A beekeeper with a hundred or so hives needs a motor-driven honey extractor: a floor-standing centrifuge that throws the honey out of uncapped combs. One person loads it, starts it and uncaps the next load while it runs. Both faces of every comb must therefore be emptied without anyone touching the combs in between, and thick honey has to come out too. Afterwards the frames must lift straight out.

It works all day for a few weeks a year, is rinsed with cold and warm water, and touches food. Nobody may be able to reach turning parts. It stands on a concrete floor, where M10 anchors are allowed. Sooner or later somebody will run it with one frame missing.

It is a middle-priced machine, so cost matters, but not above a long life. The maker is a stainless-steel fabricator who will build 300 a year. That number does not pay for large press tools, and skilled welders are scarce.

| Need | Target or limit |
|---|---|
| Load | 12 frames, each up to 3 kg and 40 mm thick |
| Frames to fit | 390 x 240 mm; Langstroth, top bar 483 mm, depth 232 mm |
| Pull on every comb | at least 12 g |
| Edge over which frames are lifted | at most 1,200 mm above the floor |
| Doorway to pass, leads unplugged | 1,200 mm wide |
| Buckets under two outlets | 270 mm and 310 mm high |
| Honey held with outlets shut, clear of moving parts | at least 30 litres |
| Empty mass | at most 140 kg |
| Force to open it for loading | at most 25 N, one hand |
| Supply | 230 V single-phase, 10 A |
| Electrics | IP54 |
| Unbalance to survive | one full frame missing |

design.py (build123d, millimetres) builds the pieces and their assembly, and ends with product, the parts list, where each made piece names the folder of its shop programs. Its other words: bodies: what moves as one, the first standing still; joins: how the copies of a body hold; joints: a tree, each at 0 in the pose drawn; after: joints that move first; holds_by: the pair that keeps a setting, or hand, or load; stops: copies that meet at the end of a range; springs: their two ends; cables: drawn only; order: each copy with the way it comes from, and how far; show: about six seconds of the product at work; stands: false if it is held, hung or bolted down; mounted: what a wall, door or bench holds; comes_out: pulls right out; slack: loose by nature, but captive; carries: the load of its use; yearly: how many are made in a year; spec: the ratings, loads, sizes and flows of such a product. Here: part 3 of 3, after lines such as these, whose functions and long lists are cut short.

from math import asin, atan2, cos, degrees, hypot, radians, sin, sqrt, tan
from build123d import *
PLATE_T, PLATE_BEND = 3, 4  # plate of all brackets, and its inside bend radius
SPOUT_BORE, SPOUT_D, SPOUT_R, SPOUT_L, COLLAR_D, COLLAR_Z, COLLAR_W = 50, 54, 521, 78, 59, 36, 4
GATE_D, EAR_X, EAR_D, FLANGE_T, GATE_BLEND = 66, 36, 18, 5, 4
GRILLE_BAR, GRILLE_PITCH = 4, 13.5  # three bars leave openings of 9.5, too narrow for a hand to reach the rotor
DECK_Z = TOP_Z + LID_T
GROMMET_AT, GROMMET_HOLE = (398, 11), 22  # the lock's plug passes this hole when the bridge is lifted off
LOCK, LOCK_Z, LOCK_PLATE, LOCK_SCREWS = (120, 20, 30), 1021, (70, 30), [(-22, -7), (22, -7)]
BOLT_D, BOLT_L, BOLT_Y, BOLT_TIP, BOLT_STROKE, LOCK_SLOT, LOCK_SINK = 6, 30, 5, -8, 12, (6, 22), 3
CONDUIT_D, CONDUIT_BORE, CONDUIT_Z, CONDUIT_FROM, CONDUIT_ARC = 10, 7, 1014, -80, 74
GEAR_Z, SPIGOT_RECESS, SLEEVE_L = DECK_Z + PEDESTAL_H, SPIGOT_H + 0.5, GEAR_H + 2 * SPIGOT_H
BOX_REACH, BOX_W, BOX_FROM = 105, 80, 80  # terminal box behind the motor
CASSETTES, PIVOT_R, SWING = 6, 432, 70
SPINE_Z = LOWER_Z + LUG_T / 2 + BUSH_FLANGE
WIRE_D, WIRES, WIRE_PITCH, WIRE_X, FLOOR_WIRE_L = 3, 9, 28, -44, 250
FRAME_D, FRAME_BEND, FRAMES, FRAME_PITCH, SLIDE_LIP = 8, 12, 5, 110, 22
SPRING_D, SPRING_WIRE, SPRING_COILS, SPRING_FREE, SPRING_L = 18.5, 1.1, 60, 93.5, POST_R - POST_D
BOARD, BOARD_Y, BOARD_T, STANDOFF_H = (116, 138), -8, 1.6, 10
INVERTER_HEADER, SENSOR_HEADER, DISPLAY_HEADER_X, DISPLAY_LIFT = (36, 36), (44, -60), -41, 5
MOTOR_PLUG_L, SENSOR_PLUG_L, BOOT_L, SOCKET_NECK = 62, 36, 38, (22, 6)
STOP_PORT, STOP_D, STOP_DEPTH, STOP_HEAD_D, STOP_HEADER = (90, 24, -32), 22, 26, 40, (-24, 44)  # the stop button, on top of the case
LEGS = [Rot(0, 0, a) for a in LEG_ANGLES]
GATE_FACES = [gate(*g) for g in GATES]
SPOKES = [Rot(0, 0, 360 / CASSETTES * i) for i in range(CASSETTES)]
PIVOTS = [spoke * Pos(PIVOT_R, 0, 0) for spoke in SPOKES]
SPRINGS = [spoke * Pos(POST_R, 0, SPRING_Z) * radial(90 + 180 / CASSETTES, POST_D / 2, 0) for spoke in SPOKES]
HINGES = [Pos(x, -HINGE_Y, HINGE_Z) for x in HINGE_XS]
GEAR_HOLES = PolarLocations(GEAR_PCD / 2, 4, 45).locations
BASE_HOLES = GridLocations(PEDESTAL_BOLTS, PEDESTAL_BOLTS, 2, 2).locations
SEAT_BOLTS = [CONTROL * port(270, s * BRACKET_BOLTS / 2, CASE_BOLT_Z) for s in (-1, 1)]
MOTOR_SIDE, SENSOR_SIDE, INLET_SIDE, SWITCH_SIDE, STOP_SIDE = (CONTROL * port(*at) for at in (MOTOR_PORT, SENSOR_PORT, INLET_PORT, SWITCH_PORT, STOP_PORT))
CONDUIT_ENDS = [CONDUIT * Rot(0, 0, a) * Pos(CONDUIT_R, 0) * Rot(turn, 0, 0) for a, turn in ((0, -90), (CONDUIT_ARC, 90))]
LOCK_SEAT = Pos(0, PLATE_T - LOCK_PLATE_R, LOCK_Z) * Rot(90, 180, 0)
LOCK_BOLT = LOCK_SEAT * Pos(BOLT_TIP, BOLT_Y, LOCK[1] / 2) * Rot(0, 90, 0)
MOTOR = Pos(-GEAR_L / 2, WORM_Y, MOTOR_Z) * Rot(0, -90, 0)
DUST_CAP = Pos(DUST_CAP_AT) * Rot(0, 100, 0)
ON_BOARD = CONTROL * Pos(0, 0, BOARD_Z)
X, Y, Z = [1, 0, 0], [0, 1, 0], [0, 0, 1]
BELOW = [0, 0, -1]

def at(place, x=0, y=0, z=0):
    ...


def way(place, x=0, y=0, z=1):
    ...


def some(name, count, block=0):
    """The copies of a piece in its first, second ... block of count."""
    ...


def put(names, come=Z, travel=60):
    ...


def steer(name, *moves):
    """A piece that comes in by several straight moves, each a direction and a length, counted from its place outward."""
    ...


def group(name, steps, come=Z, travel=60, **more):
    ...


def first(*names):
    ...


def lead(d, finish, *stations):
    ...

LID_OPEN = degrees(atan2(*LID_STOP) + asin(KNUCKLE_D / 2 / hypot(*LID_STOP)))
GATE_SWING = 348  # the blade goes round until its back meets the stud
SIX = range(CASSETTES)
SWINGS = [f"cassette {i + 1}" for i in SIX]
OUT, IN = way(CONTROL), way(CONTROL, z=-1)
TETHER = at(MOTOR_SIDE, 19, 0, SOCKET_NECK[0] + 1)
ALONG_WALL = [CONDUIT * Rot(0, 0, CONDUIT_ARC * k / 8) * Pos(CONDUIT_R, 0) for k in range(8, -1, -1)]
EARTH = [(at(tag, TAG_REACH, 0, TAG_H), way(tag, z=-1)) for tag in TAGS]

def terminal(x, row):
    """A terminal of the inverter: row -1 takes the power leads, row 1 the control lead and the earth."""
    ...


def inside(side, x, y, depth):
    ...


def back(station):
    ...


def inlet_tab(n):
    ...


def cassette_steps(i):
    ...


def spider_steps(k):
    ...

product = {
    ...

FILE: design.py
    "joins": [
        # TIG welds of drum, stand, bridge and rotor
        *[[a, b, "weld"] for a, b in [
            ("Floor-1", "Drum wall-1"), ("Rim-1", "Drum wall-1"), ("Bearing socket-1", "Floor-1"), ("Conduit-1", "Drum wall-1"), ("Lock plate-1", "Drum wall-1"),
            *[(ledge, "Bridge-1") for ledge in some("Ledge", 4)],
            *[pair for n in (1, 2, 3) for pair in ((f"Brace arm-{n}", "Bearing socket-1"), (f"Foot-{n}", f"Leg-{n}"), (f"Leg cap-{n}", f"Leg-{n}"))],
            *[pair for n in (1, 2) for pair in ((f"Spout-{n}", "Drum wall-1"), (f"Gate flange-{n}", f"Spout-{n}"), (f"Hub-{n}", "Rotor shaft-1"),
                                                (f"Bridge pad-{n}", "Rim-1"), (f"Bridge stud-{n}", f"Bridge pad-{n}"))],
            *[pair for k in (0, 1) for i, arm, lug in zip(SIX, some("Rotor arm", 6, k), some("Pivot lug", 6, k))
              for pair in ((arm, f"Hub-{k + 1}"), (lug, arm), (lug, f"Rotor ring-{k + 1}"), (f"Upright-{i + 1}", f"Rotor ring-{k + 1}"))]]],
        # Cassettes: wires and slide plate are resistance-welded; divider, spine and post are TIG-welded
        *[[piece, frame, "weld"] for i in SIX for frame in some("Cassette frame", FRAMES, i) for piece in (f"Spine-{i + 1}", f"Slide plate-{i + 1}", *some("Grid wire", WIRES, i))],
        *[[wire, piece, "weld"] for i in SIX for wire in some("Floor wire", 2, i) for piece in (f"Slide plate-{i + 1}", *some("Grid wire", WIRES, i)[::4])],
        *[[f"Spring post-{i + 1}", f"Cassette frame-{FRAMES * (i + 1)}", "weld"] for i in SIX],
        *[[f"Divider-{i + 1}", piece, "weld"] for i in SIX for piece in (f"Slide plate-{i + 1}", *some("Cassette frame", FRAMES, i))],
        *[[f"Pivot bush-{n}", f"Pivot lug-{n}", "press"] for n in range(1, 13)],
        ["Bearing outer ring-1", "Bearing socket-1", "press"], ["Shaft seal-1", "Bearing socket-1", "press"],
        ["Coupling bush-1", "Drive shaft-1", "press"], ["Cross pin-1", "Rotor shaft-1", "press"], ["Edge trim-1", "Hoop-1", "clamp"],
        *[[piece, "Board-1", "solder"] for piece in ("Display-1", *some("Push key", 5), *some("Lamp", 3))],
        ["Rotor shaft-1", "Bearing inner ring-1", "rests"],  # a slip fit, so that the rotor lifts out
        *[[bush, "Conduit-1", "press"] for bush in some("Conduit bush", 2)],
        *[[boot, "Cover-1", "press"] for boot in some("Key boot", 5)],
        *[[lens, "Cover-1", "glue"] for lens in some("Lamp lens", 3)],  # clear sealant keeps the water out
        ["Overlay-1", "Cover-1", "glue"], ["Overlay-1", "Display-1", "glue"], ["Case gasket-1", "Cover-1", "glue"],
        ["Inlet-1", "Case-1", "snap"], ["Mains switch-1", "Case-1", "snap"],
    ],
    "joints": [
        # The rotor stands in the floor bearing; above, the gearbox's own bearings guide it through the coupling
        {"name": "spin", "type": "hinge", "on": "frame", "moves": "rotor", "at": [0, 0, GEAR_Z], "axis": Z},
        # Every run begins with a fixed, brisk start (2 rad/s2 up to 30 rpm), which throws the cassettes to one side;
        # centrifugal force holds them there, and the springs bring them back
        *[{"name": SWINGS[i], "type": "hinge", "on": "rotor", "moves": SWINGS[i], "at": at(PIVOTS[i], z=SPINE_Z), "axis": Z, "range": [-SWING, SWING]} for i in SIX],
        # The solenoid gets current only through the inverter's stop relay, and the motor runs only while the bolt is in the tongue
        {"name": "lock", "type": "slide", "on": "frame", "moves": "lock", "at": at(LOCK_BOLT), "axis": way(LOCK_BOLT), "range": [0, BOLT_STROKE]},
        # All four hinges brake the lid, 4 Nm against 5 Nm of weight: it stays from 40 degrees up and sinks gently below; one is named for them
        {"name": "lid", "type": "hinge", "on": "frame", "moves": "lid", "at": at(HINGES[0]), "axis": [-1, 0, 0], "range": [0, LID_OPEN],
         "after": {"lock": BOLT_STROKE}, "holds_by": ["Hinge base-1", "Hinge flap-1"]},
        *[joint for n, face in enumerate(GATE_FACES, 1) for joint in (
            {"name": f"wing nut {n}", "type": "screw", "on": "frame", "moves": f"wing nut {n}", "at": at(face, EAR_X), "axis": way(face), "pitch": 1,
             "range": [0, 12.5 * 360], "comes_out": True},
            {"name": f"gate {n}", "type": "hinge", "on": "frame", "moves": f"gate {n}", "at": at(face, -EAR_X), "axis": way(face), "range": [0, GATE_SWING],
             "after": {f"wing nut {n}": 360}, "holds_by": [f"Wave washer-{n}", f"Gate blade-{n}"]})],
        # The cap dangles freely on its tether
        {"name": "dust cap", "type": "hinge", "on": "frame", "moves": "dust cap", "at": TETHER, "axis": Y, "slack": True},
    ],
    "stops": [
        # All five frames of a cassette lie against the upright; the top one is named
        *[{"joint": SWINGS[i], "at": angle, "between": [f"Cassette frame-{FRAMES * (i + 1)}", f"Upright-{k % CASSETTES + 1}"]} for i in SIX for angle, k in ((-SWING, i), (SWING, i - 1))],
        *[{"joint": "lock", "at": end, "between": ["Lock bolt-1", "Lid lock-1"]} for end in (0, BOLT_STROKE)],
        *[{"joint": "lid", "at": angle, "between": ["Lid-1", piece]} for angle, piece in ((0, "Rim-1"), (LID_OPEN, "Gearbox-1"))],
        *[{"joint": f"gate {n}", "at": angle, "between": [f"Gate blade-{n}", f"Gate stud-{n}"]} for n in (1, 2) for angle in (0, GATE_SWING)],
    ],
    "springs": [{"copy": f"Return spring-{i + 1}", "from": [SWINGS[i], at(SPRINGS[i])], "to": [SWINGS[(i + 1) % CASSETTES], at(SPRINGS[i], z=SPRING_L)]} for i in SIX],

    "cables": [
        lead(7, "light grey plastic", (at(MOTOR_SIDE, z=SOCKET_NECK[0] + 2 + MOTOR_PLUG_L), way(MOTOR_SIDE)),
             (at(MOTOR_SIDE, z=SOCKET_NECK[0] + 2 + MOTOR_PLUG_L + BOOT_L), way(MOTOR_SIDE)), ([115, 25, 1070], [-1, 0.4, 0]), ([40, 88, 1110], [-1, 0.6, 0.6]),
             (at(MOTOR, 0, BOX_REACH - 13, BOX_FROM - 18), [-1, 0, 0])),
        {"d": 2.5, "finish": "black rubber", "through": [["frame", TETHER, way(MOTOR_SIDE, 1, 0, 0)], ["dust cap", at(DUST_CAP, -16), way(DUST_CAP, 1, 0, 0)]]},
        # Twin leads to the lock's solenoid (red) and contact (black), through the grommet and the conduit
        *[lead(2.2, colour, (at(SENSOR_SIDE, 0, s, SOCKET_NECK[1] + SENSOR_PLUG_L), way(SENSOR_SIDE)), ([570, s - 10, 1098 + s], [1, 0, -0.1]), ([594 + s, s - 14, 1078], BELOW),
               ([572, s - 18, 1056 - s], [-1, 0, 0]), ([490, s - 16, 1054], [-1, 0.1, 0]), ([452, s, 1057], [-1, 0.2, 0.1]), ([412, 6 + s, 1064], [-1, 0.3, 0]),
               ([GROMMET_AT[0], GROMMET_AT[1] + s, DECK_Z], BELOW), ([GROMMET_AT[0], GROMMET_AT[1] + s, DECK_Z - 8], BELOW),
               ([490, -8, CONDUIT_Z + 14 + s], [1, -0.6, -0.2]), *[(at(place, z=s), way(place, 0, -1, 0)) for place in ALONG_WALL],
               (at(LOCK_SEAT, -LOCK[0] / 2 - 10, CONDUIT_Z - LOCK_Z + s, LOCK[1] / 2), way(LOCK_SEAT, 1, 0, 0)))
          for s, colour in ((-1.1, "#8c1c2c plastic"), (1.1, "black plastic"))],
        # Wiring in the case: live, switched live, neutral, four earths, three phases, control, the lock's two pairs, and the stop button's pair
        lead(2.5, "brown plastic", inlet_tab(0), back(inside(SWITCH_SIDE, -3.5, 0, 17))),
        lead(2.5, "brown plastic", inside(SWITCH_SIDE, 3.5, 0, 17), terminal(40, -1)),
        lead(2.5, "blue plastic", inlet_tab(1), terminal(30, -1)),
        *[lead(2.5, "green-yellow plastic", start, end) for start, end in zip(
            (inlet_tab(2), inside(MOTOR_SIDE, 6, 0, 16), back(terminal(48, 1)), back(EARTH[4])), EARTH)],
        *[lead(2.5, "black plastic", inside(MOTOR_SIDE, x, y, 16), terminal(tx, -1)) for x, y, tx in ((-6, 0, -40), (0, 6, -30), (0, -6, -20))],
        lead(5, "light grey plastic", (at(ON_BOARD, *INVERTER_HEADER, -BOARD_T), IN), terminal(0, 1)),
        *[lead(1.5, colour, inside(SENSOR_SIDE, x, 0, 16), (at(ON_BOARD * Pos(SENSOR_HEADER), x, 0, -BOARD_T), OUT))
          for x, colour in ((3.75, "black plastic"), (1.25, "black plastic"), (-1.25, "red plastic"), (-3.75, "red plastic"))],
        # The board has the stop button in series with the lock's contact
        *[lead(1.5, "black plastic", inside(STOP_SIDE, -x, 0, STOP_DEPTH), (at(ON_BOARD * Pos(STOP_HEADER), x, 0, -BOARD_T), OUT)) for x in (-1.25, 1.25)],
    ],
    "order": [
        # The cables are laid as their pieces go in, the case's before its front is screwed on; they are not listed
        first("Drum wall-1"),
        *group("floor", [first("Floor-1"), put("Bearing socket-1", BELOW, 60), put(some("Brace arm", 3), BELOW, 120)], BELOW, 200),
        put("Rim-1"), *group("pad 1", [first("Bridge pad-1"), put("Bridge stud-1", BELOW, 20)]), *group("pad 2", [first("Bridge pad-2"), put("Bridge stud-2", BELOW, 20)]),
        *[step for n, face in enumerate(GATE_FACES, 1) for step in group(f"spout {n}", [first(f"Spout-{n}"), put(f"Gate flange-{n}", way(face))], way(face))],
        steer("Lock plate-1", (Y, 40), (Z, 80)), steer("Conduit-1", ([-1, 1, 0], 30), (Z, 80)),
        put("Hoop-1", BELOW), put("Edge trim-1", BELOW),
        *[step for n, leg in enumerate(LEGS, 1) for out, inward in [(way(leg, 1, 0, 0), way(leg, -1, 0, 0))] for step in (
            put(f"Leg bolt-{n}", inward), put([f"Leg spacer-{n}", f"Rim spacer-{n}"], out),
            *group(f"leg {n}", [first(f"Leg-{n}"), put(f"Foot-{n}", BELOW), put(f"Leg cap-{n}")], out),
            put(f"Leg nut-{n}", out), put(f"Rim screw-{n}", out), put(f"Rim nut-{n}", inward))],
        put(["Bearing outer ring-1", "Bearing inner ring-1"]), put("Shaft seal-1"),
        *group("rotor", [
            first("Rotor shaft-1"), *group("lower spider", spider_steps(0), BELOW, 150), put(some("Upright", 6)), *group("upper spider", spider_steps(1), Z, 150),
            put("Cross pin-1", Y),
            *[steer(bush, (inward, 40), (way(spoke, 1, 0, 0), 100)) for k, inward in enumerate((Z, BELOW)) for bush, spoke in zip(some("Pivot bush", 6, k), SPOKES)],
            *[step for i in SIX for step in cassette_steps(i)],
            put(some("Pivot screw", 6), BELOW), put(some("Pivot screw", 6, 1)),
            *[steer(f"Return spring-{i + 1}", (way(SPRINGS[i], 0, -1, 0), 100), (Z, 150)) for i in SIX]], Z, 750),
        *[steer(bush, (way(end, z=-1), 12), ([-1, 1, 0], 20), (Z, 80)) for bush, end in zip(some("Conduit bush", 2), CONDUIT_ENDS)],
        put(["Lid lock-1", "Lock bolt-1"]), *[steer(screw, (Y, 30), (Z, 80)) for screw in some("Lock screw", 2)],
        *group("top", [
            first("Bridge-1"), put(some("Ledge", 4), Y), put("Grommet-1"),
            put("Rear cover-1"), put(some("Rear washer", 4)), put(some("Rear screw", 4)),
            *group("lid", [
                first("Lid-1"), put("Lock tongue-1", BELOW), put(some("Tongue washer", 2)), put(some("Tongue screw", 2)),
                put(some("Hinge base", 4) + some("Hinge flap", 4)),
                put(some("Lid screw", 8)), put(some("Lid washer", 8), BELOW), put(some("Lid nut", 8), BELOW)]),
            put(some("Hinge screw", 8)), put(some("Hinge nut", 8), BELOW),
            *group("drive", [
                first("Gearbox-1", "Motor-1", "Output sleeve-1"), put("Pedestal-1", BELOW),
                *[steer(f"Gearbox bolt-{n}", (BELOW, 21), (way(hole, 1, 0, 0), 60)) for n, hole in enumerate(GEAR_HOLES, 1)],
                *group("drive shaft", [first("Drive shaft-1"), put("Coupling bush-1", BELOW), put("Key-1", X)], BELOW, 220),
                put("End washer-1"), put("End screw-1"), put("Shaft cover-1"), put(some("Cover bolt", 4))], Z, 120),
            put(some("Pedestal bolt", 4), BELOW),
            *[steer(f"Pedestal nut-{n}", (Z, 12), (Y, 5 * hole.position.Y)) for n, hole in enumerate(BASE_HOLES, 1)],
            *group("controller", [
                first("Case-1"), put("Bracket-1", way(SEAT_BOLTS[0])), put(some("Bracket bolt", 2, 1), way(SEAT_BOLTS[0]), 17),
                *[steer(nut, (way(SEAT_BOLTS[0], z=-1), 15), (OUT, 120)) for nut in some("Bracket nut", 2, 1)],
                put("Earth stud-1", IN), *[put(piece, OUT) for piece in ("Earth nut-1", *some("Earth tag", 4), "Earth nut-2")],
                put(some("Pillar", 6), OUT, 130), put(some("Back screw", 6), IN),
                put("Inverter-1", OUT, 130), put("Heat sink-1", IN), put("Stay-1", IN, 120), put(some("Inverter screw", 4), IN),
                *[step for name, side in (("Motor", MOTOR_SIDE), ("Sensor", SENSOR_SIDE)) for step in (put(f"{name} socket-1", way(side)), steer(f"{name} socket nut-1", (way(side, z=-1), 18), (OUT, 80)))],
                put("Inlet-1", way(INLET_SIDE)), put("Mains switch-1", way(SWITCH_SIDE)),
                put("Stop button-1", way(STOP_SIDE)), steer("Stop nut-1", (way(STOP_SIDE, z=-1), STOP_DEPTH + 1), (OUT, 80)),
                *group("front", [
                    first("Cover-1"), put("Case gasket-1", IN), put(some("Key boot", 5), IN), put(some("Lamp lens", 3), OUT),
                    put("Earth tag-5", IN), put("Earth screw-1", IN), put(some("Standoff", 4), IN),
                    *group("board", [first("Board-1"), put(["Display-1", "Screen-1"], OUT), put(some("Push key", 5) + some("Lamp", 3), OUT)], IN),
                    put(some("Board screw", 4), IN), put("Overlay-1", OUT)], OUT),
                put(some("Front screw", 6), OUT)]),
            put(some("Bracket bolt", 2), Z, 17), *[steer(bolt, (Z, 17), (X, 60 * s)) for bolt, s in zip(some("Bracket bolt", 2, 2), (-1, 1))],
            put(some("Bracket nut", 2) + some("Bracket nut", 2, 2), BELOW)], Z, 120, aside={"Lock bolt-1": way(LOCK_BOLT, z=BOLT_STROKE)}),
        put(some("Bridge nut", 2), Z, 20),
        *[put(f"{name}-{n}", way(face, z=side), 25) for n, face in enumerate(GATE_FACES, 1) for name, side in (
            ("Gate stud", -1), ("Gate seal", 1), ("Gate blade", 1), ("Wave washer", 1), ("Gate pivot", 1), ("Gate nut", -1), ("Wing nut", 1))],
        put("Cap ring-1", way(MOTOR_SIDE), 15), put("Dust cap-1", [0, -1, 0]), put(["Motor plug-1", "Plug boot-1"], way(MOTOR_SIDE), 15), put("Sensor plug-1", way(SENSOR_SIDE), 15),
    ],
    "show": [
        {"move": {"lock": BOLT_STROKE}, "seconds": 0.2},
        {"move": {"lid": 90, "wing nut 1": 360, "wing nut 2": 360}, "seconds": 1},
        {"move": {"lid": 0, "gate 1": 70, "gate 2": 70}, "seconds": 1},
        {"move": {"lock": 0}, "seconds": 0.2},
        {"light": True, "seconds": 0.2},
        {"move": {"spin": 540, **dict.fromkeys(SWINGS, SWING)}, "seconds": 1.5},
        {"move": {"spin": 720, **dict.fromkeys(SWINGS, 0)}, "seconds": 0.7},
        {"move": {"spin": 180, **dict.fromkeys(SWINGS, -SWING)}, "seconds": 1.5},
        {"move": {"spin": 0, **dict.fromkeys(SWINGS, 0)}, "seconds": 0.7},
    ],
    "carries": [{"on": some("Floor wire", 2 * CASSETTES), "newtons": 360}],  # twelve full frames
    "stands": False, "mounted": some("Foot", 3),  # it runs only with its feet anchored to the floor
    "spec": {
        "volts": 230, "watts": 550, "ip": 54, "size": [None, None, 1340],
        # The motor drives through the worm inside its gearbox, so the torques are those at the output
        "work": [{"drive": "spin", "by": "motor", "out": "spin", "travel": 360, "newtons": 22000, "rated": 24000}],
        # A full cassette at top speed presses through its five frames; they stand as one force
        "loads": [{"on": "Upright-1", "newtons": 1000, "way": way(Rot(0, 0, -SWING), 0, 1, 0)},
                  {"on": "Rotor shaft-1", "newtons": 480, "way": X}],  # the unbalance of one missing frame
        "flows": [{"of": "honey", "bar": 0.02, "in": at(face, GRILLE_PITCH / 2, z=-SPOUT_L + 10), "out": at(face, GRILLE_PITCH / 2, z=PLATE_T + 2), "bore": 8,
                   "open": {f"wing nut {n}": 360, f"gate {n}": 100}, "shut": {f"wing nut {n}": 0, f"gate {n}": 0}} for n, face in enumerate(GATE_FACES, 1)],
    },
}
